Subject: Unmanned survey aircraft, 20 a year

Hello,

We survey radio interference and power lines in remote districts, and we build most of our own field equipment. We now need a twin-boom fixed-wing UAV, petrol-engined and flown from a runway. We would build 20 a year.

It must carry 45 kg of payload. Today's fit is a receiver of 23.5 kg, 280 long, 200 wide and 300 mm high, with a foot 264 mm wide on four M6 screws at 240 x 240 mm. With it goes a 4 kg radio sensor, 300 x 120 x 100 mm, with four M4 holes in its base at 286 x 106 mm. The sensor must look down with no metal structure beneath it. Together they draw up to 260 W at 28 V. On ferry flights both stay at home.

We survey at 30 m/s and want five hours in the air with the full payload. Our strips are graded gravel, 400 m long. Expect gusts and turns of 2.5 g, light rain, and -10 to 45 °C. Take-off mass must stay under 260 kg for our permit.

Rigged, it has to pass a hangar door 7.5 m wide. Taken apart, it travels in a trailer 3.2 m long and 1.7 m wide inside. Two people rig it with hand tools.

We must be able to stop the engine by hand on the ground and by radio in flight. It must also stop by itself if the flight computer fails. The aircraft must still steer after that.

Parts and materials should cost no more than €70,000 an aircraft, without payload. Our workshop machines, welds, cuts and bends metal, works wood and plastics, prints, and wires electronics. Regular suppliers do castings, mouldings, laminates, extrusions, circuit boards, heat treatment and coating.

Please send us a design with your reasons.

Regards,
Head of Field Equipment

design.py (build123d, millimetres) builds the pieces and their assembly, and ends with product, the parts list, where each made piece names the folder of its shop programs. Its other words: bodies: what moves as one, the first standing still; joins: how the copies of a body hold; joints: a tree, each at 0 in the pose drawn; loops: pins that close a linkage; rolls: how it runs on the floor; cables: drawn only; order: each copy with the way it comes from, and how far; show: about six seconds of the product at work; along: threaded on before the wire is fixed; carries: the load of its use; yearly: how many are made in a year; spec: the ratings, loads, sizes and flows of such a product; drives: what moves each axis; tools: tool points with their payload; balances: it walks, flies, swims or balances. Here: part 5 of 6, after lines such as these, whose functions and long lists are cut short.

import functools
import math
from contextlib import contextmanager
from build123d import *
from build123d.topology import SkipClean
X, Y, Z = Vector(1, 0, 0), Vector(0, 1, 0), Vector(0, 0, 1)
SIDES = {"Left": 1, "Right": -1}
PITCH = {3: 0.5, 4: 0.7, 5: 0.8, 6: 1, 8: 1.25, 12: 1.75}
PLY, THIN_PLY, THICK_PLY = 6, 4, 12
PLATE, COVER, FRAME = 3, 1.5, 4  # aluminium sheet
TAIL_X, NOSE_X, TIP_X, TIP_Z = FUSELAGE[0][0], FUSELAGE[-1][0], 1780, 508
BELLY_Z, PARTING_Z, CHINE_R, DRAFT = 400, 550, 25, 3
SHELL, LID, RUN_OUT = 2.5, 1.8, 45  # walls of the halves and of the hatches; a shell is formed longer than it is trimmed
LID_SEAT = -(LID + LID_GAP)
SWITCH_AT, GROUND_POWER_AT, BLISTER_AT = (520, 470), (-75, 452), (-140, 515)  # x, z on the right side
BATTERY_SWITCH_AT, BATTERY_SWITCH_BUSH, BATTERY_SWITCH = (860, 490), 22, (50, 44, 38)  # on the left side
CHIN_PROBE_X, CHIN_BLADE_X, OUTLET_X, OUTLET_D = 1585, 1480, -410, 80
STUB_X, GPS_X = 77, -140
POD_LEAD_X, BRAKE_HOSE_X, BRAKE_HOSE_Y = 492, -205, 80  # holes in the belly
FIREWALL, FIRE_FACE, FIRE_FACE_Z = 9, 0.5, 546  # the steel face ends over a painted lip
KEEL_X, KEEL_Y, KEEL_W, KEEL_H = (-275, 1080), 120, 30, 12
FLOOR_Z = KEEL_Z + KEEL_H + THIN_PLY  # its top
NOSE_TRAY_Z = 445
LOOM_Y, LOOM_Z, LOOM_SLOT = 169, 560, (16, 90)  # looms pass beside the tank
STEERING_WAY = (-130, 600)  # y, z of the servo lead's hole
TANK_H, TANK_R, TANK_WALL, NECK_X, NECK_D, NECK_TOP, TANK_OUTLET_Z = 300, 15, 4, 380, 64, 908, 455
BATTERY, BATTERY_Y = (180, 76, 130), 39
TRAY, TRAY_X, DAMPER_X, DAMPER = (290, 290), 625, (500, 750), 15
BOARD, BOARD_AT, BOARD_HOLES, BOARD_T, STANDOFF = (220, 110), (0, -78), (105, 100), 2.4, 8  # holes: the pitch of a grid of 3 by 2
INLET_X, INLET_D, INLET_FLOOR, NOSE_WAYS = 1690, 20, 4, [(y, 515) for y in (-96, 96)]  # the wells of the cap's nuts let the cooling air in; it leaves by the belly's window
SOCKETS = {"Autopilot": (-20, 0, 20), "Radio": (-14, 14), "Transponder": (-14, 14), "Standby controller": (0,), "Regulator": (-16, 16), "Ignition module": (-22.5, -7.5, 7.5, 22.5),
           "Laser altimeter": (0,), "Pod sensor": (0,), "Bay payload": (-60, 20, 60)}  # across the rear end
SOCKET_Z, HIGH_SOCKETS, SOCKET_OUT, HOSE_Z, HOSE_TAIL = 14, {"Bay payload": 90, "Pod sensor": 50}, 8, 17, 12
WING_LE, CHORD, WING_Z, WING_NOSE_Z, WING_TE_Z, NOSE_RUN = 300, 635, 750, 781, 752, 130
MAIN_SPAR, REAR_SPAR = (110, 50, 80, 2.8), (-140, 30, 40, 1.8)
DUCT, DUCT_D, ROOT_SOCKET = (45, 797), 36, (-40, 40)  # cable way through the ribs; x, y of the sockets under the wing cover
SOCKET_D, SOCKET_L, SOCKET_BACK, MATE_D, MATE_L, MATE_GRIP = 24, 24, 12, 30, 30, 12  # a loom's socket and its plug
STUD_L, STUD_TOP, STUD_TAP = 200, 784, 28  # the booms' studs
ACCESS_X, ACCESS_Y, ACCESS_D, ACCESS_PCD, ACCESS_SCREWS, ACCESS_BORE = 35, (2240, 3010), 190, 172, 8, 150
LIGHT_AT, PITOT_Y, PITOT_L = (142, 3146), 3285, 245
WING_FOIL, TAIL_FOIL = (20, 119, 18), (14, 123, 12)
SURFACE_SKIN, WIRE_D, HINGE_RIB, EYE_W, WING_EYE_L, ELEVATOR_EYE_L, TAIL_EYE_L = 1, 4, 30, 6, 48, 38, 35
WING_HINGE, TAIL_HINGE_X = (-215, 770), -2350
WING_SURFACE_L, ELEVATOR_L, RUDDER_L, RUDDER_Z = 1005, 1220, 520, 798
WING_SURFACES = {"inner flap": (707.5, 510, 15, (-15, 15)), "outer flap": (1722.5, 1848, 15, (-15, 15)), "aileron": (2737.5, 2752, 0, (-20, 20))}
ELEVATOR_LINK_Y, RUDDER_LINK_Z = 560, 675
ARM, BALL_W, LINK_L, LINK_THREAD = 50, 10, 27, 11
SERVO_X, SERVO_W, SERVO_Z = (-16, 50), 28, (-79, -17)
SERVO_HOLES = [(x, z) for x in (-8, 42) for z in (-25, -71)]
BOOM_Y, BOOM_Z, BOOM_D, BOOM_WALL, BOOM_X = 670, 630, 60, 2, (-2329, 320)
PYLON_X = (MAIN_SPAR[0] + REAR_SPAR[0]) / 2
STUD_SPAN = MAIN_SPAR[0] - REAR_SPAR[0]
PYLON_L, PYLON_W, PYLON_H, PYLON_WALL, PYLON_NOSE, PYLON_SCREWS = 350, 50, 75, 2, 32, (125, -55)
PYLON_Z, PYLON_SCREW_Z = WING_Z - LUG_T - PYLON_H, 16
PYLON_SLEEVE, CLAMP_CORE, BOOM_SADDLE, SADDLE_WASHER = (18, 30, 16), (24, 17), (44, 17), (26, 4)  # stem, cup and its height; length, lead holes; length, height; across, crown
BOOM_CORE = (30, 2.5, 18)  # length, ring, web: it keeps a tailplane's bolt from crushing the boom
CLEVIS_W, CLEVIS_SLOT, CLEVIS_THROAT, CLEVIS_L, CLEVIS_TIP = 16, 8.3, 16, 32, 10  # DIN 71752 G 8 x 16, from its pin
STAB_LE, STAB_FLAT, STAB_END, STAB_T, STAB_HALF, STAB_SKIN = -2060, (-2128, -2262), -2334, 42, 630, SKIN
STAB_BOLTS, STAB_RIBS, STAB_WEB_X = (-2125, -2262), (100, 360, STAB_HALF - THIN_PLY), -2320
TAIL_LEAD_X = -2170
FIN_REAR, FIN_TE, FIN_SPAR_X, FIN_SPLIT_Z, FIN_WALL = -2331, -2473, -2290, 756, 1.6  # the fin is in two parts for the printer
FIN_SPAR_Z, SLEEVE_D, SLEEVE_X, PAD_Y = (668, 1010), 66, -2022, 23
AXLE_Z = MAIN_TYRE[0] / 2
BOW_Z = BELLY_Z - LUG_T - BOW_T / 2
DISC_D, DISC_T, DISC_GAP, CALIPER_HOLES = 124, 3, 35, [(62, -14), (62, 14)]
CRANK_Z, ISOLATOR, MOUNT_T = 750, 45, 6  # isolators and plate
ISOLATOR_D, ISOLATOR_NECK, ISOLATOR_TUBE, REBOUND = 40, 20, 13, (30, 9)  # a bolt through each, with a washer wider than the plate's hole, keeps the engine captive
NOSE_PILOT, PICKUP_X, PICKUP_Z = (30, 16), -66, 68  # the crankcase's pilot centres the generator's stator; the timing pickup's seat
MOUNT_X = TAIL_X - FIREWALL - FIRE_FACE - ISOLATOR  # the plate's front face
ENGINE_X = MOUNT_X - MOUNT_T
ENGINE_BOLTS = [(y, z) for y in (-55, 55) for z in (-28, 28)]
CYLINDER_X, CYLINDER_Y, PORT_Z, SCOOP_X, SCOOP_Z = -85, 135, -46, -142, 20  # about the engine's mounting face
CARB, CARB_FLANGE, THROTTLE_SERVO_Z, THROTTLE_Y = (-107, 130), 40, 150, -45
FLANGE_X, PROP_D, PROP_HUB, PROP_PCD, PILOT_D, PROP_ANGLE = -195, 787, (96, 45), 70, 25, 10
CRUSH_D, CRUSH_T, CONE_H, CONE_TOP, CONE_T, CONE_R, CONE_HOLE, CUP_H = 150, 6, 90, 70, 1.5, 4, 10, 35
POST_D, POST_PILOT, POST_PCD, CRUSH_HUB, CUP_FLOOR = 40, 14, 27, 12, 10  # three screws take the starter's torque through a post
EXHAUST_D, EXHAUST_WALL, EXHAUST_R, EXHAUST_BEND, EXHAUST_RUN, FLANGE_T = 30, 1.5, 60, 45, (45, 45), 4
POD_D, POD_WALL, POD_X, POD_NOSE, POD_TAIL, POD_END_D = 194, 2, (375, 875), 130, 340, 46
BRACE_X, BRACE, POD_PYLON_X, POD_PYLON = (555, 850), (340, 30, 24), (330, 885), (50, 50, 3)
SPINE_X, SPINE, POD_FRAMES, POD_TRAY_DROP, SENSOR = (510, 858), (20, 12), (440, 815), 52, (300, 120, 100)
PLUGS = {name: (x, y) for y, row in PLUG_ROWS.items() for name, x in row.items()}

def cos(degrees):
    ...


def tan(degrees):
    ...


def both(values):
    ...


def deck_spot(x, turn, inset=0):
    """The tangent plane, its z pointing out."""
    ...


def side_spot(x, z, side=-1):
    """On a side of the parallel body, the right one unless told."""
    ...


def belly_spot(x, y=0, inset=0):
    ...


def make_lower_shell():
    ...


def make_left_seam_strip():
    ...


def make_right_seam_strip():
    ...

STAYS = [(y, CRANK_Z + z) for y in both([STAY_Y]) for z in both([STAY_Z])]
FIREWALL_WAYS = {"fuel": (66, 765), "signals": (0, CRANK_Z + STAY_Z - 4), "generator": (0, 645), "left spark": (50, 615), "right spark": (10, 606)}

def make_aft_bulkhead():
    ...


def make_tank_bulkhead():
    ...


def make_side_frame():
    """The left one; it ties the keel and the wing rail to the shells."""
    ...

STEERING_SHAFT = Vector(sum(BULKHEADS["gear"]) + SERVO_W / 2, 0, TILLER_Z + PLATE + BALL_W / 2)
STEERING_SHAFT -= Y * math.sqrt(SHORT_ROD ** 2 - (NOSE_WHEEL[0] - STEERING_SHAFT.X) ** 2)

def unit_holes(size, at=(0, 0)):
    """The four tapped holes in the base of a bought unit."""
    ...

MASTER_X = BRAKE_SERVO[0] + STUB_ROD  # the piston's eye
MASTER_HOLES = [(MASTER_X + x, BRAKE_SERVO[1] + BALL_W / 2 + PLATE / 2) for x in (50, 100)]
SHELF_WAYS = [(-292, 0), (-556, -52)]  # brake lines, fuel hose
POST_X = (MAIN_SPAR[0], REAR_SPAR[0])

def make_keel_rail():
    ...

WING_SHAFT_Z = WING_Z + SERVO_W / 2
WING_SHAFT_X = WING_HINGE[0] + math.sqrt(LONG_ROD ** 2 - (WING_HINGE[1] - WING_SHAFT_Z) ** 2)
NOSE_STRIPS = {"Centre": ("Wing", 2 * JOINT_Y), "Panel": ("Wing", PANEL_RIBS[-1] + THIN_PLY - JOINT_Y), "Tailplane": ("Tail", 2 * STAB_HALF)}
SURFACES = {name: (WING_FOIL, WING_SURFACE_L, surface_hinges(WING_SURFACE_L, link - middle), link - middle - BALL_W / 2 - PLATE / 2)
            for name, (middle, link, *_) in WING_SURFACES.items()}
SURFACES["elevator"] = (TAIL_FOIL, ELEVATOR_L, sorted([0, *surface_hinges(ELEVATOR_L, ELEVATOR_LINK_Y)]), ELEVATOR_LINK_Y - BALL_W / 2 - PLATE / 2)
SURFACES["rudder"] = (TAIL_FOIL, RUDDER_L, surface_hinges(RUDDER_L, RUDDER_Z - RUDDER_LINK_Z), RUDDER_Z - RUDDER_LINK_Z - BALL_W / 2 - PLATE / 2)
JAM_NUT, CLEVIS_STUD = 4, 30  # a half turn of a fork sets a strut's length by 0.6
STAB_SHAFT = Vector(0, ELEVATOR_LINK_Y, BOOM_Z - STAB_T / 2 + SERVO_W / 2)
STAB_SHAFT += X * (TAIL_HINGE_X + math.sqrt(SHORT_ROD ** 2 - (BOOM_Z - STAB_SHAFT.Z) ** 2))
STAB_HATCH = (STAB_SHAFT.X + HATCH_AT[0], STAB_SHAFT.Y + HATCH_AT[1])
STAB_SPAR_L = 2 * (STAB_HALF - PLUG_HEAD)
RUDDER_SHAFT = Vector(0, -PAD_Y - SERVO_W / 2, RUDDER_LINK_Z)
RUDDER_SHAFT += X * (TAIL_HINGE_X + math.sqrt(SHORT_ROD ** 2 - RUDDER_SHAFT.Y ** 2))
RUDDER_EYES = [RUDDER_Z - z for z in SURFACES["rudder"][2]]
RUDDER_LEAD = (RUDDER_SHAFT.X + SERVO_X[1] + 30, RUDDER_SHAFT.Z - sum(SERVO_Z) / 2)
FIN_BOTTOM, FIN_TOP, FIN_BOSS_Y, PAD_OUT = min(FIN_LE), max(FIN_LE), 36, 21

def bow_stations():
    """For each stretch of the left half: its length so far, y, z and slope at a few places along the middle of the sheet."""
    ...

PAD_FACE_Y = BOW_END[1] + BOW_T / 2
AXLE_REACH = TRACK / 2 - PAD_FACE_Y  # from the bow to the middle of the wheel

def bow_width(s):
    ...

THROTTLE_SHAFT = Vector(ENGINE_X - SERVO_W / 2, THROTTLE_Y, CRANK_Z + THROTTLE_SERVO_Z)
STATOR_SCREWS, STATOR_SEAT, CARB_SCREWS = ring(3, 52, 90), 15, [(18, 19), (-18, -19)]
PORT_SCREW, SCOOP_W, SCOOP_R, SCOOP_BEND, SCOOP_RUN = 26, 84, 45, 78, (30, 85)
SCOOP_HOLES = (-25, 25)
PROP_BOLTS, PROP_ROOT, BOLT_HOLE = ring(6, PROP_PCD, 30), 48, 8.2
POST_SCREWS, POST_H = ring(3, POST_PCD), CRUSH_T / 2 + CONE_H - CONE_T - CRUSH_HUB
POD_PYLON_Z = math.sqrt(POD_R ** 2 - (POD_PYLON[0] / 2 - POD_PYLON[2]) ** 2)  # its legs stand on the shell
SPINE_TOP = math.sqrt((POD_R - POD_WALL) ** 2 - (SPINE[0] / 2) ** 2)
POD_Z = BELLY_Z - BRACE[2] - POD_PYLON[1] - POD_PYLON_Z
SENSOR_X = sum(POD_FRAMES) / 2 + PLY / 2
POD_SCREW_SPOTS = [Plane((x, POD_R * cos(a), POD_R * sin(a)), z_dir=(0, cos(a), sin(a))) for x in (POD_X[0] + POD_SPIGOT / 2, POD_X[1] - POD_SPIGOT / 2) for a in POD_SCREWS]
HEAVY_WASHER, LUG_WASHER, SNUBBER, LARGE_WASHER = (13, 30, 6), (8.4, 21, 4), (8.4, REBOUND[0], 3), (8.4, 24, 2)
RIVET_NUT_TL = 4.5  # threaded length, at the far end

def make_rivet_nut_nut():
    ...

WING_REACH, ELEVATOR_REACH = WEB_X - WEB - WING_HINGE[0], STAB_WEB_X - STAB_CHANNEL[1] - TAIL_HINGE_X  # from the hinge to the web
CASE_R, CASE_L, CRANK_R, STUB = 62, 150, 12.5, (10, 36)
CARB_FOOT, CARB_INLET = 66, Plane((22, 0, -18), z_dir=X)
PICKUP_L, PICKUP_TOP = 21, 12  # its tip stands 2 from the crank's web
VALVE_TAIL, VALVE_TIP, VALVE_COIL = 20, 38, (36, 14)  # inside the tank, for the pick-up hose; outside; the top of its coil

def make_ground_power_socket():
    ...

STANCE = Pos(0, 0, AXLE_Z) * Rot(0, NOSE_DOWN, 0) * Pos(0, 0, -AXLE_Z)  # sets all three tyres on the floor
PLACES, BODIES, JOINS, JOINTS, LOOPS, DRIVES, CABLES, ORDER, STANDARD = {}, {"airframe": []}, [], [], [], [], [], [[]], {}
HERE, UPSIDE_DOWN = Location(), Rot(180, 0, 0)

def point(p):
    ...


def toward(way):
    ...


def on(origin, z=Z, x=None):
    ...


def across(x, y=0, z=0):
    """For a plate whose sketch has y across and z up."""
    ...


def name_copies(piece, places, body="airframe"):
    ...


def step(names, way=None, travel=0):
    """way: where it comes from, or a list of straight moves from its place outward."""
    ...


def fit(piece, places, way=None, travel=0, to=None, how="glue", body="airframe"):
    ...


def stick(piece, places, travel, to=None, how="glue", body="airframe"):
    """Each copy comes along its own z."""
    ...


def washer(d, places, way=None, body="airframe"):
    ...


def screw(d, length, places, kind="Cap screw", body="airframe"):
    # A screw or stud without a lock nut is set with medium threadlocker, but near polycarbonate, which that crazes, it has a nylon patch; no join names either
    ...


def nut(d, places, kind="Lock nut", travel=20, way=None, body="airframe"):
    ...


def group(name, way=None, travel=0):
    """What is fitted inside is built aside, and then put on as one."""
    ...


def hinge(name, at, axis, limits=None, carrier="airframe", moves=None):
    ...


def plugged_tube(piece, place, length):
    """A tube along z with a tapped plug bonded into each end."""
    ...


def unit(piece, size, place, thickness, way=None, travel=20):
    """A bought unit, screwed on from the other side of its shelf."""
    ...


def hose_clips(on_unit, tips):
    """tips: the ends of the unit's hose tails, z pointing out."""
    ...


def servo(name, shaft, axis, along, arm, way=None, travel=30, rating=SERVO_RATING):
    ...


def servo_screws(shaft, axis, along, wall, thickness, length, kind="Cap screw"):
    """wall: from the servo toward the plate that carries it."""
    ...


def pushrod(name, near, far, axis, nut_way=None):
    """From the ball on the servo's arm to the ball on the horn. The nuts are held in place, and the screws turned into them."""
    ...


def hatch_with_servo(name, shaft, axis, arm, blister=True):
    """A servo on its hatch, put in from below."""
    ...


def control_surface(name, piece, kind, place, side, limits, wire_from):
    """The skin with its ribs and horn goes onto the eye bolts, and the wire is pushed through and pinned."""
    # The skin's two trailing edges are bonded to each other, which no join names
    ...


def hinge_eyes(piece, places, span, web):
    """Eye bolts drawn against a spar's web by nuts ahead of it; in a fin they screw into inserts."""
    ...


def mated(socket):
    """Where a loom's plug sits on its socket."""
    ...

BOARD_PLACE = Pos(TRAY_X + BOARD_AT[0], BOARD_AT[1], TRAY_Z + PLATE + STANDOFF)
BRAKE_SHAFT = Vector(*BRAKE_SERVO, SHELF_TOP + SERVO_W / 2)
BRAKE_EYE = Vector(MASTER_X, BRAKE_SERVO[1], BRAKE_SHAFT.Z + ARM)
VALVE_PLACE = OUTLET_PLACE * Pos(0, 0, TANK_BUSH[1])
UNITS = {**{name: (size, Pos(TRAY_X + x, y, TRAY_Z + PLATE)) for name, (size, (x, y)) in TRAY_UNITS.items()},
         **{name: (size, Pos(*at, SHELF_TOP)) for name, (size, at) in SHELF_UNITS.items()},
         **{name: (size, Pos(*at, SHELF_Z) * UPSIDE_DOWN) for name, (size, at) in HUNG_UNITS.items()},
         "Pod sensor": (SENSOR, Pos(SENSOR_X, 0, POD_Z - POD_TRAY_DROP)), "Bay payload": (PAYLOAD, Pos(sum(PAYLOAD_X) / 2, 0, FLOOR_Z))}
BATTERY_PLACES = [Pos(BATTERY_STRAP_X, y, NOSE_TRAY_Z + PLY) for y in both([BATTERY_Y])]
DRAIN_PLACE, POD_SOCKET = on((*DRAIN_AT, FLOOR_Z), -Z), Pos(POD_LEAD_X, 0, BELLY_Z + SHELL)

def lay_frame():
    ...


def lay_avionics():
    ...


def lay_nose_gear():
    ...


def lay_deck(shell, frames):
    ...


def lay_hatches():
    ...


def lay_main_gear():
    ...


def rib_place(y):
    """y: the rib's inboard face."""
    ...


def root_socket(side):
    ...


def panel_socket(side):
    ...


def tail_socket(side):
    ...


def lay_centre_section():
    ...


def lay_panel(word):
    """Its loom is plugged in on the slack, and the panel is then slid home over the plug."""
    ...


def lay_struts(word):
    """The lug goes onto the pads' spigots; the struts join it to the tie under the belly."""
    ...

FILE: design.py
# ---------------------------------------------------------------- the tail

def lay_tailplane():
    chord = Pos(0, 0, BOOM_Z)
    spars = []
    for x in STAB_BOLTS:
        with group(f"tail spar {x}", *((Z, 40) if spars else ())):
            spars.append(plugged_tube("Tailplane spar", on((x, -STAB_SPAR_L / 2, BOOM_Z), Y), STAB_SPAR_L))
    ribs = [fit("Tailplane rib", chord * rib_place(side * y), Y * side, STAB_HALF - y + 10, spars) for y in STAB_RIBS for side in SIDES.values()]
    frame = [*ribs, fit("Tailplane hinge spar", Pos(STAB_WEB_X, 0, BOOM_Z), -X, 30, ribs), fit("Tailplane nose strip", chord * Pos(0, -STAB_HALF, 0), X, 40, ribs)]
    hinge_eyes("Elevator hinge eye", [Vector(TAIL_HINGE_X, y, BOOM_Z) for y in SURFACES["elevator"][2]], Y, STAB_WEB_X)
    with group("tailplane underside", -Z, 60):
        lower = fit("Tailplane lower skin", chord, to=frame)
        fit("Hatch frame", Pos(*STAB_HATCH, BOOM_Z - STAB_T / 2 + STAB_SKIN), Z, 20, lower)
    fit("Tailplane upper skin", chord, Z, 60, [*frame, lower])
    place = on((TAIL_HINGE_X, 0, BOOM_Z), -Y, X) * Rot(0, 0, -TAIL_FOIL[2] / 2)
    arm = -Plane(place).y_dir
    control_surface("elevator", "Elevator", "elevator", place, 1, (-25, 25), Y)
    hatch_with_servo("elevator", STAB_SHAFT, Y, arm, False)
    pushrod("elevator", STAB_SHAFT + arm * ARM, Vector(TAIL_HINGE_X, ELEVATOR_LINK_Y, BOOM_Z) + arm * ARM, Y)


def rudder_shaft(side):
    return Vector(RUDDER_SHAFT.X, side * (BOOM_Y + RUDDER_SHAFT.Y), RUDDER_SHAFT.Z)


def lay_boom(word):
    side, name = SIDES[word], word.lower() + " rudder"
    y = side * BOOM_Y
    with group(word.lower() + " boom", Y * side, 140):
        boom = fit("Boom", Pos(0, y, BOOM_Z))
        for x in sorted(POST_X):
            fit("Clamp core", across(x - CLAMP_CORE[0] / 2, y, BOOM_Z), X, BOOM_X[1] - x + CLAMP_CORE[0], boom)
        for x in STAB_BOLTS:
            fit("Boom core", Pos(x, y, BOOM_Z) * Rot(90, 0, 0), -X, x - BOOM_X[0] + BOOM_CORE[0], boom)
        stick("Boom cap", on((BOOM_X[1], y, BOOM_Z), X), 20, to=boom)
        saddles, place = fit("Boom saddle", [across(x + BOOM_SADDLE[0] / 2, y, BOOM_Z) for x in POST_X], Z, 30, boom), Pos(PYLON_X, y, PYLON_Z)
        with group(word.lower() + " pylon", Z, 30):
            stick("Pylon grommet", place * Pos(0, 0, PYLON_WALL), PYLON_H + 15, to=fit("Pylon", place, to=saddles), how="press")
            for turn, way in ((HERE, X), (Rot(0, 0, 180), -X)):
                with group(f"{word.lower()} pylon end {way.X:.0f}", way, 140):
                    fit("Pylon end", place * turn)
                    stick("Pylon sleeve", place * turn * Pos(STUD_SPAN / 2, 0, PYLON_WALL), PYLON_H)
            stick("Tapping screw", [place * on((x, way * PYLON_W / 2, PYLON_SCREW_Z), Y * way) for x in PYLON_SCREWS for way in (1, -1)], 15)
        root = fit(word + " fin root", Pos(0, y, 0), -X, 320, boom)
        if side > 0:
            stick("Pylon grommet", on((TAIL_LEAD_X, STAB_HALF, BOOM_Z), -Y), 20, to=root, how="press")
        spar = fit("Fin spar", Pos(FIN_SPAR_X, y, FIN_SPAR_Z[0]), Z, 100, root)
        fin = fit("Fin", Pos(0, y, 0), Z, 270, [root, spar])
        for z in RUDDER_EYES:
            stick("Insert", on((FIN_REAR, y, z), -X), 10, to=root if z < FIN_SPLIT_Z else fin, how="press")  # it is melted in
        hinge_eyes("Tail hinge eye", [Vector(TAIL_HINGE_X, y, z) for z in RUDDER_EYES], Z, None)
        place = on((TAIL_HINGE_X, y, RUDDER_Z), Z * side, X) * Rot(0, 0, -TAIL_FOIL[2] / 2)
        shaft, arm = rudder_shaft(side), -Plane(place).y_dir
        control_surface(name, word + " rudder", "rudder", place, side, (-25, 25), Z)
        servo(name, shaft, -Z, X, arm, -Y * side)
        servo_screws(shaft, -Z, X, Y * side, PAD_Y + PAD_OUT, 50)
        pushrod(name, shaft + arm * ARM, Vector(TAIL_HINGE_X, y, RUDDER_LINK_Z) + arm * ARM, -Z)
    screw(8, 90, washer(8, [on((x, y + side * FIN_BOSS_Y, BOOM_Z), Y * side) for x in STAB_BOLTS]))


def lay_tail():
    """Its looms are plugged in on the slack, which the booms take up as it is lifted onto the studs."""
    stick("Loom plug", [mated(tail_socket(side)) for side in SIDES.values()], 20)
    with group("tail", -Z, 190):
        lay_tailplane()
        for word in SIDES:
            lay_boom(word)
    seats = [Pos(spar[0], y, BOOM_Z) * UPSIDE_DOWN for spar in (MAIN_SPAR, REAR_SPAR) for y in both([BOOM_Y])]
    stick("Curved washer", seats, 30)
    nut(8, washer(8, [seat * Pos(0, 0, BOOM_D / 2 + SADDLE_WASHER[1]) for seat in seats]), "Full lock nut")


# ---------------------------------------------------------------- engine and pod

ENGINE = Pos(ENGINE_X, 0, CRANK_Z)
CRANK = ENGINE * Rot(PROP_ANGLE, 0, 0)
CARB_PLACE = ENGINE * Pos(CARB[0], 0, CARB[1])
PICKUP_PLACE, ISOLATOR_PLACES = ENGINE * Pos(PICKUP_X, 0, PICKUP_Z), [on((MOUNT_X + ISOLATOR, y, z), -X) for y, z in STAYS]
PLUG_PLACES = [ENGINE * on((CYLINDER_X, side * 204, 0), Y * side, X) for side in SIDES.values()]


def lay_engine():
    with group("power plant", -X, 80):
        parts = name_copies("Engine", ENGINE) + name_copies("Crankshaft", CRANK, "propeller")
        step(parts)
        stick("Timing pickup", PICKUP_PLACE, PICKUP_L + 5)
        fit("Engine plate", across(ENGINE_X, 0, CRANK_Z), X, 50)
        screw(8, 20, [on((MOUNT_X, y, CRANK_Z + z), X) for y, z in ENGINE_BOLTS])
        fit("Generator stator", across(MOUNT_X, 0, CRANK_Z), X, 40)
        screw(4, 20, [on((MOUNT_X + STATOR_SEAT, y, CRANK_Z + z), X) for y, z in STATOR_SCREWS], "Button screw")
        fit("Generator rotor", CRANK * across(MOUNT_T), X, 40, body="propeller")
        stick("Axle washer", CRANK * across(STUB[1] + 0.5), 10, body="propeller")
        screw(8, 16, CRANK * across(STUB[1] + 2.5), "Button screw", "propeller")  # it only keeps the rotor on its flat
        throttle = Vector(ENGINE_X + CARB[0], THROTTLE_Y, CRANK_Z + CARB[1])
        carb = name_copies("Carburettor", CARB_PLACE)
        step(carb + name_copies("Throttle shaft", on(throttle, -Y, -Z), "throttle"), Z, 30)
        screw(5, 16, [ENGINE * Pos(CARB[0] + x, y, CARB_FOOT + 6) for x, y in CARB_SCREWS])
        hose_clips(carb, [CARB_PLACE * CARB_INLET.offset(HOSE_TAIL).location])
        stick("Air filter", CARB_PLACE * Pos(0, 0, 14), 20, to=carb, how="press")  # a hose clip closes its flange
        servo("throttle", THROTTLE_SHAFT, -Y, -Z, -Z, Z, 90)
        servo_screws(THROTTLE_SHAFT, -Y, -Z, X, MOUNT_T, 14)
        stick("Engine isolator", ISOLATOR_PLACES, -30)
        stick("Plug cap", PLUG_PLACES, 30, to=parts[0], how="press")
        for word, side in SIDES.items():
            port, foot = ENGINE * Pos(CYLINDER_X, side * CYLINDER_Y, PORT_Z), ENGINE * across(SCOOP_X - COVER, side * CYLINDER_Y, SCOOP_Z)
            with group(word.lower() + " exhaust", -Z, 30):
                fit("Exhaust pipe", port, -Z, 10, fit("Exhaust flange", port), "weld")
            screw(6, 16, [port * Pos(0, y, -FLANGE_T) * UPSIDE_DOWN for y in both([PORT_SCREW])])
            fit("Cooling scoop", foot, -X, 30)
            screw(5, 12, [foot * Pos(x, 0) * UPSIDE_DOWN for x in SCOOP_HOLES])
    seat = ISOLATOR + MOUNT_T
    stick("Rebound ring", [place * Pos(0, 0, seat) for place in ISOLATOR_PLACES], 12)
    for place in ISOLATOR_PLACES:
        fit("Snubbing washer", place * Pos(0, 0, seat + REBOUND[1]), [X * -3, Y * 5 * place.position.Y])
    screw(8, 90, [place * Pos(0, 0, seat + REBOUND[1] + SNUBBER[2]) for place in ISOLATOR_PLACES])
    hinge("throttle", throttle, -Y, (-37, 37))
    pushrod("throttle", THROTTLE_SHAFT - Z * ARM, throttle - Z * ARM, -Y, [Vector(-24, 0, 0), Z * 140])
    hub = CRANK * on((FLANGE_X, 0, 0), -X, Z)
    plate = hub * Pos(0, 0, PROP_HUB[1])
    top = plate * Pos(0, 0, CRUSH_T / 2 + CONE_H)
    stick("Propeller", hub, 40, body="propeller")
    stick("Crush plate", plate, 20, body="propeller")
    screw(8, 65, washer(8, [plate * Pos(x, y, CRUSH_T) for x, y in PROP_BOLTS], body="propeller"), body="propeller")  # wired in pairs through their heads
    stick("Spinner post", plate * Pos(0, 0, CRUSH_HUB), 20, body="propeller")
    stick("Spinner", plate * Pos(0, 0, CRUSH_T / 2), 110, body="propeller")
    stick("Starter cup", top, 20, body="propeller")
    screw(6, 100, [top * Pos(x, y, CUP_FLOOR) for x, y in POST_SCREWS], body="propeller")
    hinge("propeller", hub.position, -X)
    DRIVES.append({"joint": "propeller", "by": parts, "rated": 33, "peak": 36, "speed": 42000})


def lay_pod():
    """With the nose off and the pylon's two screws and sleeves out, the sensor slides out on its tray."""
    axis = Pos(0, 0, POD_Z)
    stick("Loom plug", mated(POD_SOCKET), 20)
    with group("pod", -Z, 60):
        fit("Pod barrel", axis)
        with group("pod chassis", X, 480):
            tray = fit("Pod tray", Pos(SENSOR_X, 0, POD_Z - POD_TRAY_DROP - PLY))
            unit("Pod sensor", *UNITS["Pod sensor"], PLY)
            frames = [fit("Pod frame", across(x, 0, POD_Z), way, 20, tray) for x, way in zip(POD_FRAMES, (-X, X))]
            fit("Pod spine", axis * Pos(0, 0, SPINE_TOP - SPINE[1]), Z, 30, frames[1])
        stick("Pod nose", across(POD_X[1], 0, POD_Z), 20)
        tail = stick("Pod tail", on((POD_X[0], 0, POD_Z), -X, Y), 20)
        stick("Tapping screw", [axis * spot.location for spot in POD_SCREW_SPOTS], 15)
        stick("Pod end cap", on((POD_X[0] - POD_TAIL, 0, POD_Z), -X), 20, to=tail)
        fit("Pod sleeve", [axis * Pos(x, 0, SPINE_TOP) for x in BRACE_X], Z, 20)
        fit("Pod pylon", axis * Pos(0, 0, POD_PYLON_Z), Z, 20)
        fit("Pod brace", [Pos(x, 0, BELLY_Z) for x in BRACE_X], Z, 20)
        screw(6, 90, [Pos(x, 0, BELLY_Z) for x in BRACE_X], "Countersunk screw")
    screw(6, 35, [on((x, y, BELLY_Z - BRACE[2]), -Z) for x in BRACE_X for y in both([KEEL_Y])])


def lay_aircraft():
    shell, frames = lay_frame()
    lay_nose_gear()
    lay_avionics()
    lay_deck(shell, frames)
    lay_main_gear()
    lay_centre_section()
    for word in SIDES:
        lay_struts(word)
    lay_tail()
    for word in SIDES:
        lay_panel(word)
    lay_engine()
    lay_pod()
    lay_hatches()


lay_aircraft()


# ---------------------------------------------------------------- cables and hoses

def lead(d, *corners, finish="black plastic"):
    """Straight runs between the corners, each corner rounded to more than three diameters."""
    corners = [Vector(p) for p in corners]
    ways = [(b - a).normalized() for a, b in zip(corners, corners[1:])]
    rows = [(corners[0], ways[0])]
    for corner, before, after in zip(corners[1:], ways, ways[1:]):
        radius, half = 3.3 * d, before.get_angle(after) / 2
        radius = max(radius, 4 / tan(half))
        middle = corner + (after - before).normalized() * radius * (1 / cos(half) - 1)
        rows += [(corner - before * radius * tan(half), before), (middle, before + after), (corner + after * radius * tan(half), after)]
    rows.append((corners[-1], ways[-1]))
    CABLES.append({"d": d, "finish": finish, "through": [["airframe", point(p), toward(way)] for p, way in rows]})


def from_plug(name, height, offset=0):
    """A plug on the board, and the corner above it."""
    foot = (BOARD_PLACE * Pos(*PLUGS[name], BOARD_T)).position + X * offset
    return foot, Vector(foot.X, foot.Y, height)


def into_socket(name, k, reach=16):
    """The corner behind a unit's socket, and the socket."""
    size, place = UNITS[name]
    mouth = (place * Pos(-size[0] / 2 - SOCKET_OUT, SOCKETS[name][k], HIGH_SOCKETS.get(name, SOCKET_Z))).position
    return mouth - X * reach, mouth


def down_into(name, k, height, reach=16):
    corner, mouth = into_socket(name, k, reach)
    return Vector(corner.X, corner.Y, height), corner, mouth


def into_servo(shaft, axis, along, reach=16):
    gland = shaft + along * (SERVO_X[1] + 4) + axis * sum(SERVO_Z) / 2
    return gland + along * reach, gland


def past_tank(side, z):
    return (500, side * LOOM_Y, z), (-285, side * LOOM_Y, z)


def through_firewall(name, inside, outside, dy=0, dz=0):
    y, z = FIREWALL_WAYS[name]
    return Vector(TAIL_X + inside, y + dy, z + dz), Vector(TAIL_X - FIREWALL - outside, y + dy, z + dz)


def out_of(place, height, reach, shift=(0, 0, 0)):
    """The back of a socket or of its plug, and the corner behind it."""
    return [(place * Pos(0, 0, height + s)).position + Vector(shift) for s in (0, reach)]


def hose_tails(name):
    """Front and rear."""
    size, place = UNITS[name]
    return [(place * Pos(way * (size[0] / 2 + HOSE_TAIL), 0, HOSE_Z)).position for way in (1, -1)]


def spigot_end(plane, depth=8):
    return plane.origin - plane.z_dir * depth, plane.origin - plane.z_dir * (depth + 12)


RED = {"finish": "red plastic"}


def wire_bay():
    for name, height in (("Radio", 478), ("Autopilot", 505), ("Transponder", 490)):
        lead(4 + 3 * (name == "Autopilot"), *from_plug(name.lower(), height), *down_into(name, 0, height, 16 + 9 * (name == "Autopilot")))
    lead(5, *from_plug("payload", FLOOR_Z + HIGH_SOCKETS["Bay payload"]), *into_socket("Bay payload", 0, 30))
    lead(5, *from_plug("standby", 490), *down_into("Standby controller", 0, 490, 18))
    for (word, side), pack in zip(SIDES.items(), BATTERY_PLACES[::-1]):
        mouth = (pack * Pos(-BATTERY[0] / 2 - SOCKET_OUT, 0, BATTERY[2] - 25)).position
        pole = side_spot(*BATTERY_SWITCH_AT, 1).from_local_coords((0, 6 * side, -SHELL - BATTERY_SWITCH[2] / 2))
        front, rear = (pole + X * way * BATTERY_SWITCH[0] / 2 for way in (1, -1))
        lead(6, mouth, mouth - X * 40, (1190, 118, pole.Z), (1000, 118, pole.Z), front + X * 40, front, **RED)
        foot, above = from_plug(word.lower() + " battery", 560)
        lead(6, rear, (foot.X, pole.Y, pole.Z), (foot.X, pole.Y - 20, above.Z), above, foot, **RED)
    corner, gland = into_servo(STEERING_SHAFT, Z, Y)
    lead(4, *from_plug("steering", STEERING_WAY[1]), (770, *STEERING_WAY), (corner.X + 2, *STEERING_WAY), (corner.X, corner.Y, STEERING_WAY[1]), corner, gland)
    switch = side_spot(*SWITCH_AT)
    lead(3, *from_plug("stop switch", 470), (SWITCH_AT[0] - 8, -75, 470), (SWITCH_AT[0] - 8, -140, 470), *spigot_end(switch, SHELL + 10)[::-1], **RED)
    for d, name, z, shift in ((5, "ground power", 530, -1.5), (2, "ground pilot", 521, 3.5)):
        inlet, corner = out_of(side_spot(*GROUND_POWER_AT).location, -SHELL - 1, -17.5, X * shift)
        lead(d, *from_plug(name, z), (560, -LOOM_Y, z), (0, -LOOM_Y, z), (corner.X, corner.Y, z - 35), corner, inlet, **RED)
    gap = FLOOR_Z + DAMPER / 2
    lead(3, *from_plug("pod", 470), (660, -160, 470), (640, -160, gap), (POD_LEAD_X, 0, gap), out_of(POD_SOCKET, SOCKET_BACK, 0)[0])
    lead(4, out_of(mated(POD_SOCKET), MATE_L, 0)[0], (POD_LEAD_X, 0, POD_Z + 72), *down_into("Pod sensor", 0, POD_Z + 40))
    for name, x, y, z in (("Radio", STUB_X, 66, 872), ("Autopilot", GPS_X, 74, 864)):
        lead(3, *spigot_end(deck_spot(x, 90, LID_SEAT)), (x + 50, 8, z), (140, 12, z), (250, y, z), (350, y, z), (440, y, 790), (490, y, 790), *down_into(name, 1, 560))
    under = NOSE_TRAY_Z - 4.5
    spigot = spigot_end(belly_spot(CHIN_BLADE_X))[0]
    lead(2.5, spigot, (spigot.X - 2, 0, under), (1290, 0, under), (1270, 151, under), (1250, 154, 480), (1150, 125, 520), (760, 125, 520), *down_into("Transponder", 1, 520))
    y, z = NOSE_WAYS[1]
    lead(3, *spigot_end(belly_spot(CHIN_PROBE_X)), (1560, 75, 460), (1548, y, z - 15), (1490, y, z - 15), (1290, 120, 535), (760, 120, 535), *down_into("Autopilot", 2, 535))


def wire_engine_bay():
    lead(7, *from_plug("regulator", 578), *past_tank(-1, 578), (-345, -150, 640), *down_into("Regulator", 0, 640, 27), **RED)
    stator = Vector(MOUNT_X + 6, 0, CRANK_Z - 62)
    lead(6, stator, *through_firewall("generator", 40, 39.5)[::-1], (-500, -32, 652), *into_socket("Regulator", 1, 70), finish="yellow plastic")
    lead(4, *from_plug("ignition", 582), *past_tank(1, 582), (-345, 146, 612), *down_into("Ignition module", 3, 612), **RED)
    caps = [(place * Pos(30, 0, 18)).position for place in PLUG_PLACES]
    lead(6, *into_socket("Ignition module", 1, 50)[::-1], *through_firewall("left spark", 70, 31), caps[0] + X * 45, caps[0])
    lead(6, *into_socket("Ignition module", 0, 25)[::-1], (-480, 45, 606), *through_firewall("right spark", 50, 31), caps[1] + X * 45, caps[1])
    lead(3, *out_of(PICKUP_PLACE, PICKUP_TOP, 14), (-703, -4, 844), *through_firewall("signals", 30, 80, -4, 5)[::-1], (-490, -4, 740), (-440, 100, 715), *down_into("Ignition module", 2, 650, 22))
    corner, gland = into_servo(THROTTLE_SHAFT, -Y, -Z, 30)
    lead(4, *from_plug("aft servos", 600, 0), *past_tank(-1, 600), (-300, -100, 720), (-380, 15, 750), (-480, 15, 816), through_firewall("signals", 50, 0, corner.Y)[0], corner, gland)
    lead(4, *from_plug("aft servos", 591, -5), *past_tank(-1, 591), (-296, -45, 612), (-320, 30, 600), *into_servo(BRAKE_SHAFT, -Y, X, 70))
    corner, mouth = into_socket("Laser altimeter", 0, 20)
    lead(3, *from_plug("aft servos", 610, 5), (490, 130, 610), *past_tank(1, 546), (-340, 120, mouth.Z), (corner.X, 70, mouth.Z), corner, mouth)
    pump = UNITS["Fuel pump"][1].position + Vector(0, 14, -HOSE_Z)
    lead(3, *from_plug("pump", 570), (540, 145, 570), *past_tank(1, 534), (-340, 120, 530), (pump.X, 70, 530), (pump.X, 0, 530), pump + Y * 20, pump, **RED)
    coil = VALVE_PLACE * Pos(VALVE_COIL[0], 0, VALVE_COIL[1])
    lead(4, *from_plug("fuel valve", 550), (570, 145, 550), past_tank(1, 522)[0], (-200, LOOM_Y, 522), (-200, 90, 522), coil.position + Z * 30, coil.position)  # two cores

    fuel = {"finish": "#c9a227 rubber"}
    valve, (filter_in, filter_out), (pump_in, pump_out) = (VALVE_PLACE * Pos(0, 0, VALVE_TIP)).position, hose_tails("Fuel filter"), hose_tails("Fuel pump")
    inlet, (x, y) = CARB_PLACE.position + Vector(34, 0, -18), SHELF_WAYS[1]
    pick_up, sump = (VALVE_PLACE * Pos(0, 0, -VALVE_TAIL)).position, FLOOR_Z + TANK_WALL + 4.5
    lead(9, pick_up, pick_up + X * 25, (-72, 0, sump), (-42, 0, sump), **fuel)  # its weighted end, which isn't drawn, follows the last of the fuel
    lead(9, valve, valve - X * 40, filter_in + X * 32, filter_in, **fuel)
    lead(9, filter_out, pump_in, **fuel)
    lead(9, pump_out, (x, pump_out.Y, pump_out.Z), (x, pump_out.Y, 600), (x, -80, 660), (x, -70, 765), *through_firewall("fuel", 39, 32), (-636, 100, 815), (-665, 88, inlet.Z),
         inlet + Vector(31, 48, 0), inlet + X * 31, inlet, **fuel)

    outlet = BRAKE_EYE + Vector(115, BALL_W / 2 + PLATE / 2, 0)
    for side in SIDES.values():
        y, edge = side * BRAKE_HOSE_Y, [(-bow_width(s) / 2 - 4, side * across_y, z) for rows in bow_stations()[1:] for s, across_y, z, _ in rows[1::2]]
        caliper = Vector(CALIPER_HOLES[0][0], side * (PAD_FACE_Y + 10), AXLE_Z + 23)
        lead(4, outlet + Y * 4 * side, (SHELF_WAYS[0][0], outlet.Y + 4 * side, outlet.Z), (SHELF_WAYS[0][0], 4 * side - 4, 490), (BRAKE_HOSE_X, y, 490), (BRAKE_HOSE_X, y, BELLY_Z - 16),
             (-90, side * 175, BOW_Z), *edge[:4], (-44, caliper.Y - 8 * side, 215), (-20, caliper.Y, 180), caliper + Z * 35, caliper)


def wire_wing(word):
    side = SIDES[word]

    def at(x, y, z):
        return Vector(x, side * y, z)

    def servo_lead(kind, dx, dz):
        corner, gland = into_servo(at(WING_SHAFT_X, WING_SURFACES[kind][1], WING_SHAFT_Z), Y * side, X, 34)
        return Vector(DUCT[0] + dx, corner.Y - side * 50, DUCT[1] + dz), corner, gland

    def over_wing(y, shift, reach):
        end, corner = out_of(mated(root_socket(side)), MATE_L, reach, at(0, shift, 0))
        return at(520, y, 780), at(425, y, 780), at(325, y, corner.Z - 8), corner, end

    def from_panel_plug(dz):
        """With a loop of slack in the first bay."""
        end = out_of(mated(panel_socket(side)), MATE_L, 0, Z * dz)[0]
        return end, *[end + at(dx, dy, 0) for dx, dy in ((0, 30), (-130, 30), (-130, 90), (0, 90))]

    (x, z), root = DUCT, root_socket(side)
    lead(7, *from_plug(word.lower() + " wing", 680), *over_wing(45, -2, 28))
    corner, mouth = into_socket("Bay payload", 1 + (side > 0), 30)
    lead(3, mouth, corner, (corner.X, corner.Y, 760), *over_wing(55, 4.5, 20))
    lead(7, *out_of(root, SOCKET_BACK, 25, X * 5), at(x + 6, 150, z + 5), at(x + 6, 1120, z + 5), *out_of(panel_socket(side), SOCKET_BACK, 30)[::-1])
    lead(4, *out_of(root, SOCKET_BACK, 40, at(-4, 4, 0)), at(x - 8, 170, z - 6), *servo_lead("inner flap", -8, -6))
    lead(5, *out_of(root, SOCKET_BACK, 50, at(-4, -4, 0)), at(x + 4, 140, z - 9), at(x + 4, 650, z - 9), *out_of(tail_socket(side), SOCKET_BACK, 24)[::-1])

    lead(4, *from_panel_plug(-6.5), *servo_lead("outer flap", 0, -6.5))
    lead(4, *from_panel_plug(-2.3), *servo_lead("aileron", 0, -2.3))
    antenna = ACCESS_Y[side > 0]
    lead(3, *from_panel_plug(1.4), at(x, antenna - 70, z + 1.4), at(ACCESS_X - 5, antenna - 30, z), at(ACCESS_X, antenna, z - 15), at(ACCESS_X, antenna, WING_Z - COVER + 8))
    # the last rib is passed through its front window
    lead(3, *from_panel_plug(4.6), at(x, 3226, z + 4.6), at(x + 4, 3270, z - 5), at(150, 3280, z - 5), at(205, 3250, z - 5), at(205, 3175, z - 5),
         at(LIGHT_AT[0], LIGHT_AT[1], z - 12), at(*LIGHT_AT, WING_Z + 8), **RED)
    if side < 0:
        lead(3, *from_panel_plug(7.8), at(x, 3226, z + 7.8), at(x + 20, PITOT_Y, z + 3), at(170, PITOT_Y + 3, z), at(220, PITOT_Y, WING_NOSE_Z), at(WING_LE - 40, PITOT_Y, WING_NOSE_Z))

    corner, gland = into_servo(rudder_shaft(side), -Z, X, RUDDER_LEAD[0] - RUDDER_SHAFT.X - SERVO_X[1] - 4)
    ends = [(-2.5, [at(TAIL_LEAD_X + 90, BOOM_Y + 4, BOOM_Z - 19), at(TAIL_LEAD_X, BOOM_Y, BOOM_Z - 19), at(TAIL_LEAD_X, BOOM_Y, BOOM_Z + 50), at(corner.X, BOOM_Y, corner.Z), corner, gland])]
    if side > 0:
        corner, gland = into_servo(STAB_SHAFT, Y, X)
        ends.append((2.5, [at(TAIL_LEAD_X + 90, BOOM_Y + 10, BOOM_Z - 15), at(TAIL_LEAD_X + 18, BOOM_Y + 16, BOOM_Z - 13), at(TAIL_LEAD_X + 3, BOOM_Y - 4, BOOM_Z), at(TAIL_LEAD_X, 610, BOOM_Z),
                           at(corner.X, 570, corner.Z), corner, gland]))
    for dy, end in ends:
        lead(4, out_of(mated(tail_socket(side)), MATE_L, 0, at(0, dy, 0))[0], at(PYLON_X, BOOM_Y + dy, BOOM_Z - 14), at(PYLON_X - 80, BOOM_Y + CLAMP_CORE[1] + dy, BOOM_Z),
             at(PYLON_X - 200, BOOM_Y + CLAMP_CORE[1] + dy, BOOM_Z), *end)


wire_bay()
wire_engine_bay()
for word in SIDES:
    wire_wing(word)


# ---------------------------------------------------------------- materials and bought parts

WHITE, NAVY, BLACK, BRIGHT = "#eceae4 paint", "#1d3550 paint", "black paint", "aluminium"
ALUMINIUM, EXTRUSION, SHEET = "aluminium 6061-T6", "aluminium 6063-T6", "aluminium 5052-H32"
# The paint is a two-pack polyurethane, which keeps fuel and oil from the skins.
MADE = [
    ("PC", WHITE, ["Upper shell", "Bay hatch", "Nose hatch", "Aft hatch", "Wing cover", "Centre upper skin", "Centre lower skin", "Panel upper skin", "Tailplane upper skin", "Pod barrel", "Elevator",
                   *(f"{word} {kind}" for word in SIDES for kind in ("inner flap", "outer flap", "rudder"))]),
    ("PC", NAVY, ["Lower shell", "Left lower skin", "Right lower skin", "Tailplane lower skin", "Left aileron", "Right aileron"]),
    ("PC", "clear", [f"{name} nose strip" for name in NOSE_STRIPS]),
    ("PA12", WHITE, ["Bolt cap", "Boom cap", "Fin", "Pod nose", "Pod tail"]),
    ("PA12", NAVY, ["Nose cap", "Belly panel", "Side blister", "Servo blister", "Winglet", *(f"{word} {part}" for word in SIDES for part in ("tip nose", "tip tail", "fin root"))]),
    ("PA12", BLACK, ["Pylon end", "Pod end cap"]),
    ("PA12", "white plastic", ["Wing hinge rib", "Tail hinge rib", "Boom core", "Main joiner tip", "Rear joiner tip"]),
    ("HDPE", "#e8e4d0 plastic", ["Fuel tank"]),
    ("plywood", "birch", ["Aft bulkhead", "Tank bulkhead", "Gear bulkhead", "Nose bulkhead", "Side frame", "Aft shelf", "Battery shelf", "Floor", "Tank floor",
                          "Wing rib", "Socket rib", "Tailplane rib", "Pod frame", "Pod tray"]),
    ("plywood", NAVY, ["Firewall"]),
    ("spruce", "spruce", ["Upper packer", "Lower packer"]),
    ("maple", "dark grey paint", ["Propeller"]),
    ("FR4", "green", ["Power board"]),
    (ALUMINIUM, BRIGHT, ["Wing rail", "Wing post", "Engine stay", "Tube plug", "Panel spar", "Panel sleeve", "Main joiner", "Rear joiner", "Lock block", "Spar pad",
                         *(f"{word} {kind} block" for word in ("Main", "Rear") for kind in ("root", "boom")),
                         "Tailplane spar", "Fin spar", "Hatch frame", "Access ring", "Wing horn", "Tail horn", "Avionics tray", "Steering block", "Tiller", "Rim half", "Wheel hub",
                         "Bearing spacer", "Fork spacer", "Crush plate", "Spinner post", "Pod spine", "Clamp core", "Pylon sleeve"]),
    (ALUMINIUM, WHITE, ["Boom"]),
    (ALUMINIUM, BLACK, ["Pylon", "Boom saddle", "Wing strut", "Gear saddle", "Engine plate", "Starter cup"]),
    (ALUMINIUM, "#7a6248 paint", ["Pod brace"]),
    (EXTRUSION, BRIGHT, ["Centre hinge spar", "Left hinge spar", "Right hinge spar", "Tailplane hinge spar"]),
    (EXTRUSION, WHITE, ["Pod pylon"]),
    (SHEET, NAVY, ["Servo hatch", "Access panel", "Antenna panel"]),
    (SHEET, BRIGHT, ["Cooling scoop", "Spinner"]),
    ("aluminium 7075-T6", BRIGHT, ["Keel rail", "Centre spar", "Centre rear spar"]),
    ("aluminium 7075-T6", BLACK, ["Main bow"]),
    ("structural steel S355", BLACK, ["Strut tie", "Strut lug", "Nose fork", "Nose strut"]),
    ("mild steel S235", "zinc steel", ["Trim plate"]),
    ("alloy steel 42CrMo4", "blackened steel", ["Main axle", "Nose axle"]),
    ("stainless steel 304", "stainless steel", ["Exhaust flange", "Exhaust pipe", "Wing hinge wire", "Elevator hinge wire", "Rudder hinge wire"]),
    ("stainless steel 304", BLACK, ["Firewall face"]),
    ("stainless steel 420", "stainless steel", ["Brake disc"]),
    ("spruce", "spruce", ["Rail packer"]),
    ("PA12", "white plastic", ["Wing floating rib", "Tail floating rib"]),
    (ALUMINIUM, BRIGHT, ["Pod sleeve"]),
]


def thread(d, start, way, length, male=False, pitch=None):
    start = Vector(start)
    return {"male": male, "d": d, "pitch": pitch or PITCH[d], "from": [round(v, 3) for v in start], "to": [round(v, 3) for v in start + way * length]}


def bought(name, material, finish, grams, threads=None):
    return {"bought": name, "material": material, "finish": finish, "grams": grams, **({"threads": threads} if threads else {})}


def cased(piece, name, grams, finish="black anodised aluminium"):
    return bought(name, "aluminium", finish, grams, [thread(4, (x, y, 0), Z, 9) for x, y in unit_holes(UNITS[piece][0])])


SERVO = "servo actuator 28 V 1.5 A, brushless, spur gearbox 300:1, magnetic encoder, pulse-width input, 6 N m rated, 12 N m peak"
MOTOR = "petrol motor, two-stroke opposed twin, 372 cm3, 24 kW at 7000 rpm, air-cooled"
LINK, CARBURETTOR, MASTER = "ball link M5, bore 5", "diaphragm carburettor with throttle lever, bore 35", "brake master cylinder, bore 10, stroke 12, with return spring"
GENERATOR, THRUST_BEARING = "permanent-magnet generator 1 kW, three-phase, frameless, samarium-cobalt, 250 C", "axial ball bearing with cage, bore 25, outside 42, height 11"
WHEEL_BEARING = "sealed ball bearing 6004-2RS, 20 x 42 x 12"
BOUGHT = {
    "Servo case": bought(SERVO, "aluminium", "black anodised aluminium", 300, [thread(4, (x, way * SERVO_W / 2, z), -Y * way, 10) for x, z in SERVO_HOLES for way in (1, -1)]),
    "Servo output": bought(SERVO, "aluminium", BRIGHT, 25),
    "Link socket": bought(LINK, "steel", "zinc steel", 14, [thread(5, (LINK_L, 0, 0), -X, LINK_THREAD)]),
    "Link ball": bought(LINK, "steel", "bright steel", 4),
    "Wing hinge eye": bought(f"collar eye bolt M5x{WING_EYE_L}, class 10.9, bore 4, PTFE-lined", "steel", "zinc steel", 22, [thread(5, (WING_EYE_L, 0, 0), -X, WING_EYE_L - WING_REACH - 1, True)]),
    "Elevator hinge eye": bought(f"collar eye bolt M5x{ELEVATOR_EYE_L}, class 10.9, bore 4, PTFE-lined", "steel", "zinc steel", 17,
                                 [thread(5, (ELEVATOR_EYE_L, 0, 0), -X, ELEVATOR_EYE_L - ELEVATOR_REACH - 1, True)]),

    "Split pin": {**bought("split pin ISO1234 1 x 10", "stainless steel", "stainless steel", 0.06), "flexible": True},
    "Stud M8x30": bought("threaded rod DIN 976, M8 x 30, class 10.9", "steel", "zinc steel", 10, [thread(8, (0, 0, 0), -Z, CLEVIS_STUD, True)]),
    "Stud M8x200": bought("threaded rod DIN 976, M8 x 200, class 10.9", "steel", "zinc steel", 64, [thread(8, (0, 0, 0), -Z, STUD_L, True)]),
    "Full lock nut M8": bought("all-metal lock nut ISO 7042, M8, class 10", "steel", "zinc steel", 6, [thread(8, (0, 0, 0), Z, 8)]),
    "Tail hinge eye": bought(f"eye bolt M5x{TAIL_EYE_L}, class 10.9, bore 4, PTFE-lined", "steel", "zinc steel", 8, [thread(5, (TAIL_EYE_L, 0, 0), -X, 25, True)]),
    "Strut end": bought("clevis fork DIN 71752 G 8 x 16, heat-treated", "steel", "zinc steel", 37, [thread(8, (CLEVIS_L, 0, 0), -X, CLEVIS_L - CLEVIS_THROAT)]),
    "Engine": bought(MOTOR, "aluminium", "dark grey paint", 8600,
                     [thread(8, (0, y, z), -X, 18) for y, z in ENGINE_BOLTS] + [thread(5, (CARB[0] + x, y, CARB_FOOT), -Z, 12) for x, y in CARB_SCREWS]
                     + [thread(6, (CYLINDER_X, y + dy, PORT_Z), Z, 14) for y in both([CYLINDER_Y]) for dy in both([PORT_SCREW])]
                     + [thread(5, (SCOOP_X, y + dy, SCOOP_Z), X, 12) for y in both([CYLINDER_Y]) for dy in SCOOP_HOLES]
                     + [thread(12, (PICKUP_X, 0, PICKUP_Z), -Z, PICKUP_L, pitch=1)]),
    "Timing pickup": bought("Hall-effect crank sensor 5 V, M12x1, 150 C", "stainless steel", "stainless steel", 25, [thread(12, (0, 0, 0), -Z, PICKUP_L, True, 1)]),
    "Crankshaft": bought(MOTOR, "steel", "bright steel", 3400, [thread(8, (FLANGE_X, y, z), X, 13) for z, y in PROP_BOLTS] + [thread(8, (STUB[1], 0, 0), -X, 18)]),
    "Carburettor": bought(CARBURETTOR, "aluminium", BRIGHT, 450),
    "Throttle shaft": bought(CARBURETTOR, "steel", "zinc steel", 40),
    "Air filter": bought("oiled gauze air filter, silicone flange 40 with clip, 200 C", "silicone", "#8a2a22 plastic", 90),
    "Plug cap": bought("screened spark plug cap", "silicone", "black rubber", 30),
    "Generator stator": bought(GENERATOR, "steel", "copper", 520),
    "Generator rotor": bought(GENERATOR, "steel", "blackened steel", 480),
    "Engine isolator": bought("two-piece centre-bonded mount 40 for an M8 bolt, load half with its tube", "rubber NR on a steel tube", "black rubber", 100),
    "Rebound ring": bought("two-piece centre-bonded mount 40 for an M8 bolt, rebound half", "rubber NR", "black rubber", 7),
    "Snubbing washer": bought("snubbing washer 8.4 x 30 x 3", "steel", "zinc steel", 15),
    "Tray damper": bought("rubber mount 15 x 15, M4 stud and M4 socket", "rubber NR on steel plates", "black rubber", 8, [thread(4, (0, 0, 0), -Z, 10, True), thread(4, (0, 0, DAMPER), -Z, 6)]),
    "Bearing inner ring": bought(WHEEL_BEARING, "bearing steel 100Cr6", "ground steel", 24),
    "Bearing outer ring": bought(WHEEL_BEARING, "bearing steel 100Cr6", "ground steel", 45),
    "Steering bush": bought("flanged composite bush 25 x 28 x 21.5", "bronze", "bronze", 22),
    "Thrust shaft washer": bought(THRUST_BEARING, "bearing steel 100Cr6", "ground steel", 38),
    "Thrust housing washer": bought(THRUST_BEARING, "bearing steel 100Cr6", "ground steel", 22),
    "Main tyre": bought("ribbed tyre 220 x 65 for a 4 inch rim, with inner tube and rim tape", "rubber", "black rubber", 900),
    "Nose tyre": bought("ribbed tyre 200 x 58 for a 4 inch rim, with inner tube and rim tape", "rubber", "black rubber", 700),
    "Tyre valve": bought("angled tyre valve, hole 8", "rubber", "black rubber", 8),
    "Brake caliper": bought("hydraulic disc brake caliper, piston 24", "aluminium", "black anodised aluminium", 130, [thread(6, (x, y, -AXLE_REACH), Z, 12) for x, y in CALIPER_HOLES]),
    "Brake cylinder": bought(MASTER, "aluminium", "black anodised aluminium", 210,
                             [thread(4, (x - MASTER_X, -ARM - SERVO_W / 2, -BALL_W / 2 - PLATE / 2), Y, 9) for x, _ in MASTER_HOLES]),
    "Brake piston": bought(MASTER, "steel", "bright steel", 22),
    "Disc spacer": bought(f"spacer sleeve 6.4 x 12 x {DISC_GAP}", "steel", "zinc steel", 22),
    "Axle washer": bought("large washer ISO 7093, M8", "steel", "zinc steel", 6),
    "Heavy washer": bought("heavy washer DIN 7349, M12", "steel", "zinc steel", 27),
    "Lug washer": bought("heavy washer DIN 7349, M8, hardened", "steel", "zinc steel", 9),
    "Curved washer": bought("saddle washer M8 for tube 60", "aluminium", "black anodised aluminium", 6),
    **{f"{word} seam strip": {**bought("glass-epoxy strip 30 x 1, cut to 2200", "glass-epoxy laminate", "#c8cfa0 plastic", 120), "flexible": True} for word in SIDES},
    **{name: bought(f"self-adhesive closed-cell NBR foam tape 6 x 1.6, cut to {length}", "foam", "black rubber", round(length / 600, 1))
       for name, length in (("Bay hatch seal", 1700), ("Nose hatch seal", 1100), ("Aft hatch seal", 820), ("Rear cover seal", 560), ("Front cover seal", 560))},
    "Tapping screw": {"bought": "TAPPING 4.2x13"},
    "Rivet nut": bought("blind rivet nut M4, flat head, sheet 0.5-3, steel", "zinc steel", "zinc steel", 1.38, [thread(4, (0, 0, -5.5), -Z, RIVET_NUT_TL)]),
    "Insert": {"bought": "INSERT M5x8"},
    "Firewall grommet": bought("sleeve grommet, hole 20", "silicone", "black rubber", 2),
    "Pylon grommet": bought("sleeve grommet, hole 14", "rubber EPDM", "black rubber", 1.5),
    "Standoff": bought("hexagon standoff M3x8, male and female", "brass", "brass", 2, [thread(3, (0, 0, 0), -Z, 6, True), thread(3, (0, 0, STANDOFF), -Z, 6)]),
    "Tank strap": bought("webbing strap 25 with cam buckle", "fabric", "black fabric", 110),
    "Battery strap": bought("webbing strap 25 with cam buckle, short", "fabric", "black fabric", 55),
    "Fuel cap": bought("vented fuel cap, aluminium lid on an expanding NBR plug, neck 50", "rubber NBR", BRIGHT, 120),
    "Neck seal": bought("sealing sleeve 62 x 70 x 7", "rubber NBR", "black rubber", 5),
    "Tank bush": bought("tank bush for a push-in valve, hole 20", "rubber NBR", "black rubber", 3),
    "Fuel valve": bought("push-in solenoid fuel valve 28 V 5 W, shut without power, hose 6", "brass", "brass", 130),
    "Hose clip": bought("ear clip for a hose of 9, band 6 x 0.5", "stainless steel", "stainless steel", 1.5),
    "Drain valve": bought("push-in fuel sump drain valve, spring-shut, FKM seal", "brass", "brass", 40),
    "Fuel filter": cased("Fuel filter", "petrol filter with screw-off bowl, 40 micron, hose 6", 90, BRIGHT),
    "Fuel pump": cased("Fuel pump", "petrol pump 28 V 15 W, 0.3 bar, hose 6", 190),
    "Regulator": cased("Regulator", "rectifier and regulator with fan, 28 V 36 A", 540),
    "Ignition module": cased("Ignition module", "twin capacitor-discharge ignition module 28 V 20 W, with pickup input and speed output", 260),
    "Laser altimeter": cased("Laser altimeter", "laser altimeter 28 V 2 W, 100 m, serial", 90),
    "Autopilot": cased("Autopilot", "autopilot 28 V 5 W with inertial sensors, GNSS receiver, 16 servo outputs, serial ports and watchdog", 320, "#b08d3c paint"),
    "Radio": cased("Radio", "command and data radio 28 V 12 W with a flight-termination output", 190),
    "Transponder": cased("Transponder", "mode S transponder 28 V 8 W", 160),
    "Standby controller": cased("Standby controller", "standby flight controller 28 V 3 W with inertial and pressure sensors, 12 servo outputs and a serial port", 120),
    "Pod sensor": cased("Pod sensor", "radio-frequency sensor 28 V 60 W (payload)", 4000, BRIGHT),
    "Bay payload": bought("rugged payload computer and receiver 28 V 200 W (payload)", "aluminium", "black anodised aluminium", 23500),
    "Battery": bought("lithium iron phosphate battery 25.6 V 15 Ah with protection, thermistor and charger", "plastic", "#2a4a8a plastic", 3500),
    "Connector": bought("circular bulkhead socket, keyed, 24 ways and 2 coaxial, 5 A a way, M24x1.5", "aluminium", "#5a5f3c paint", 35,
                        [thread(SOCKET_D, (0, 0, -SOCKET_L), Z, SOCKET_L, True, 1.5)]),
    "Loom plug": bought("circular cable plug, keyed, 24 ways and 2 coaxial, 5 A a way, coupling ring M24x1.5", "aluminium", "#5a5f3c paint", 35,
                        [thread(SOCKET_D, (0, 0, 0), Z, MATE_GRIP, pitch=1.5)]),
    "Stop switch": bought("toggle switch 28 V 5 A, bush M6x0.75", "steel", "chrome", 6, [thread(6, (0, 0, -SHELL), Z, 5 + SHELL, True, 0.75)]),
    "Switch nut": bought("thin panel nut M6x0.75", "brass", "chrome", 0.45, [thread(6, (0, 0, 0), Z, 2, pitch=0.75)]),
    "Battery switch": bought("rotary battery switch, double-pole, 28 V 30 A, bush M22x1.5", "plastic", "black plastic", 110,
                             [thread(BATTERY_SWITCH_BUSH, (0, 0, -SHELL), Z, 5 + SHELL, True, 1.5)]),
    "Battery switch nut": bought("thin panel nut M22x1.5", "brass", "chrome", 8, [thread(BATTERY_SWITCH_BUSH, (0, 0, 0), Z, 4, pitch=1.5)]),
    "Ground power socket": bought("capped ground power socket 28 V 30 A, with pilot pin", "aluminium", "black anodised aluminium", 40),
    "Whip antenna": bought("whip antenna 430 MHz", "steel", "black plastic", 25),
    "Stub antenna": bought("stub antenna 1.4 GHz", "plastic", "black plastic", 12),
    "GPS antenna": bought("active GNSS antenna 5 V", "plastic", "white plastic", 45),
    "Blade antenna": bought("blade antenna 1090 MHz", "plastic", "black plastic", 20),
    "Chin probe": bought("air data and temperature probe 28 V 1 W, serial", "aluminium", "black anodised aluminium", 60),
    "Pitot probe": bought("pitot-static probe with sensor, 28 V 1 W, serial", "stainless steel", "stainless steel", 70),
    "Left position light": bought("LED position light, red, 28 V 3 W", "PC", "#e02a1e plastic", 15),
    "Right position light": bought("LED position light, green, 28 V 3 W", "PC", "#2ad060 plastic", 15),
}


def copies(piece, shape):
    return [STANCE * place * shape for place in PLACES[piece]]


def each(joint, left, right):
    return {f"left {joint}": left, f"right {joint}": right}


if __name__ == "__main__":
    assembly = Compound(children=[
        *copies("Lower shell", make_lower_shell()),  # Lower shell
        *copies("Left seam strip", make_left_seam_strip()),  # Left seam strip
        *copies("Right seam strip", make_right_seam_strip()),  # Right seam strip
        *copies("Keel rail", make_keel_rail()),  # Keel rail
        *copies("Aft bulkhead", make_aft_bulkhead()),  # Aft bulkhead
        *copies("Tank bulkhead", make_tank_bulkhead()),  # Tank bulkhead
        *copies("Side frame", make_side_frame()),  # Side frame
        *copies("Rivet nut", make_rivet_nut_nut()),  # Rivet nut
        *copies("Ground power socket", make_ground_power_socket()),  # Ground power socket
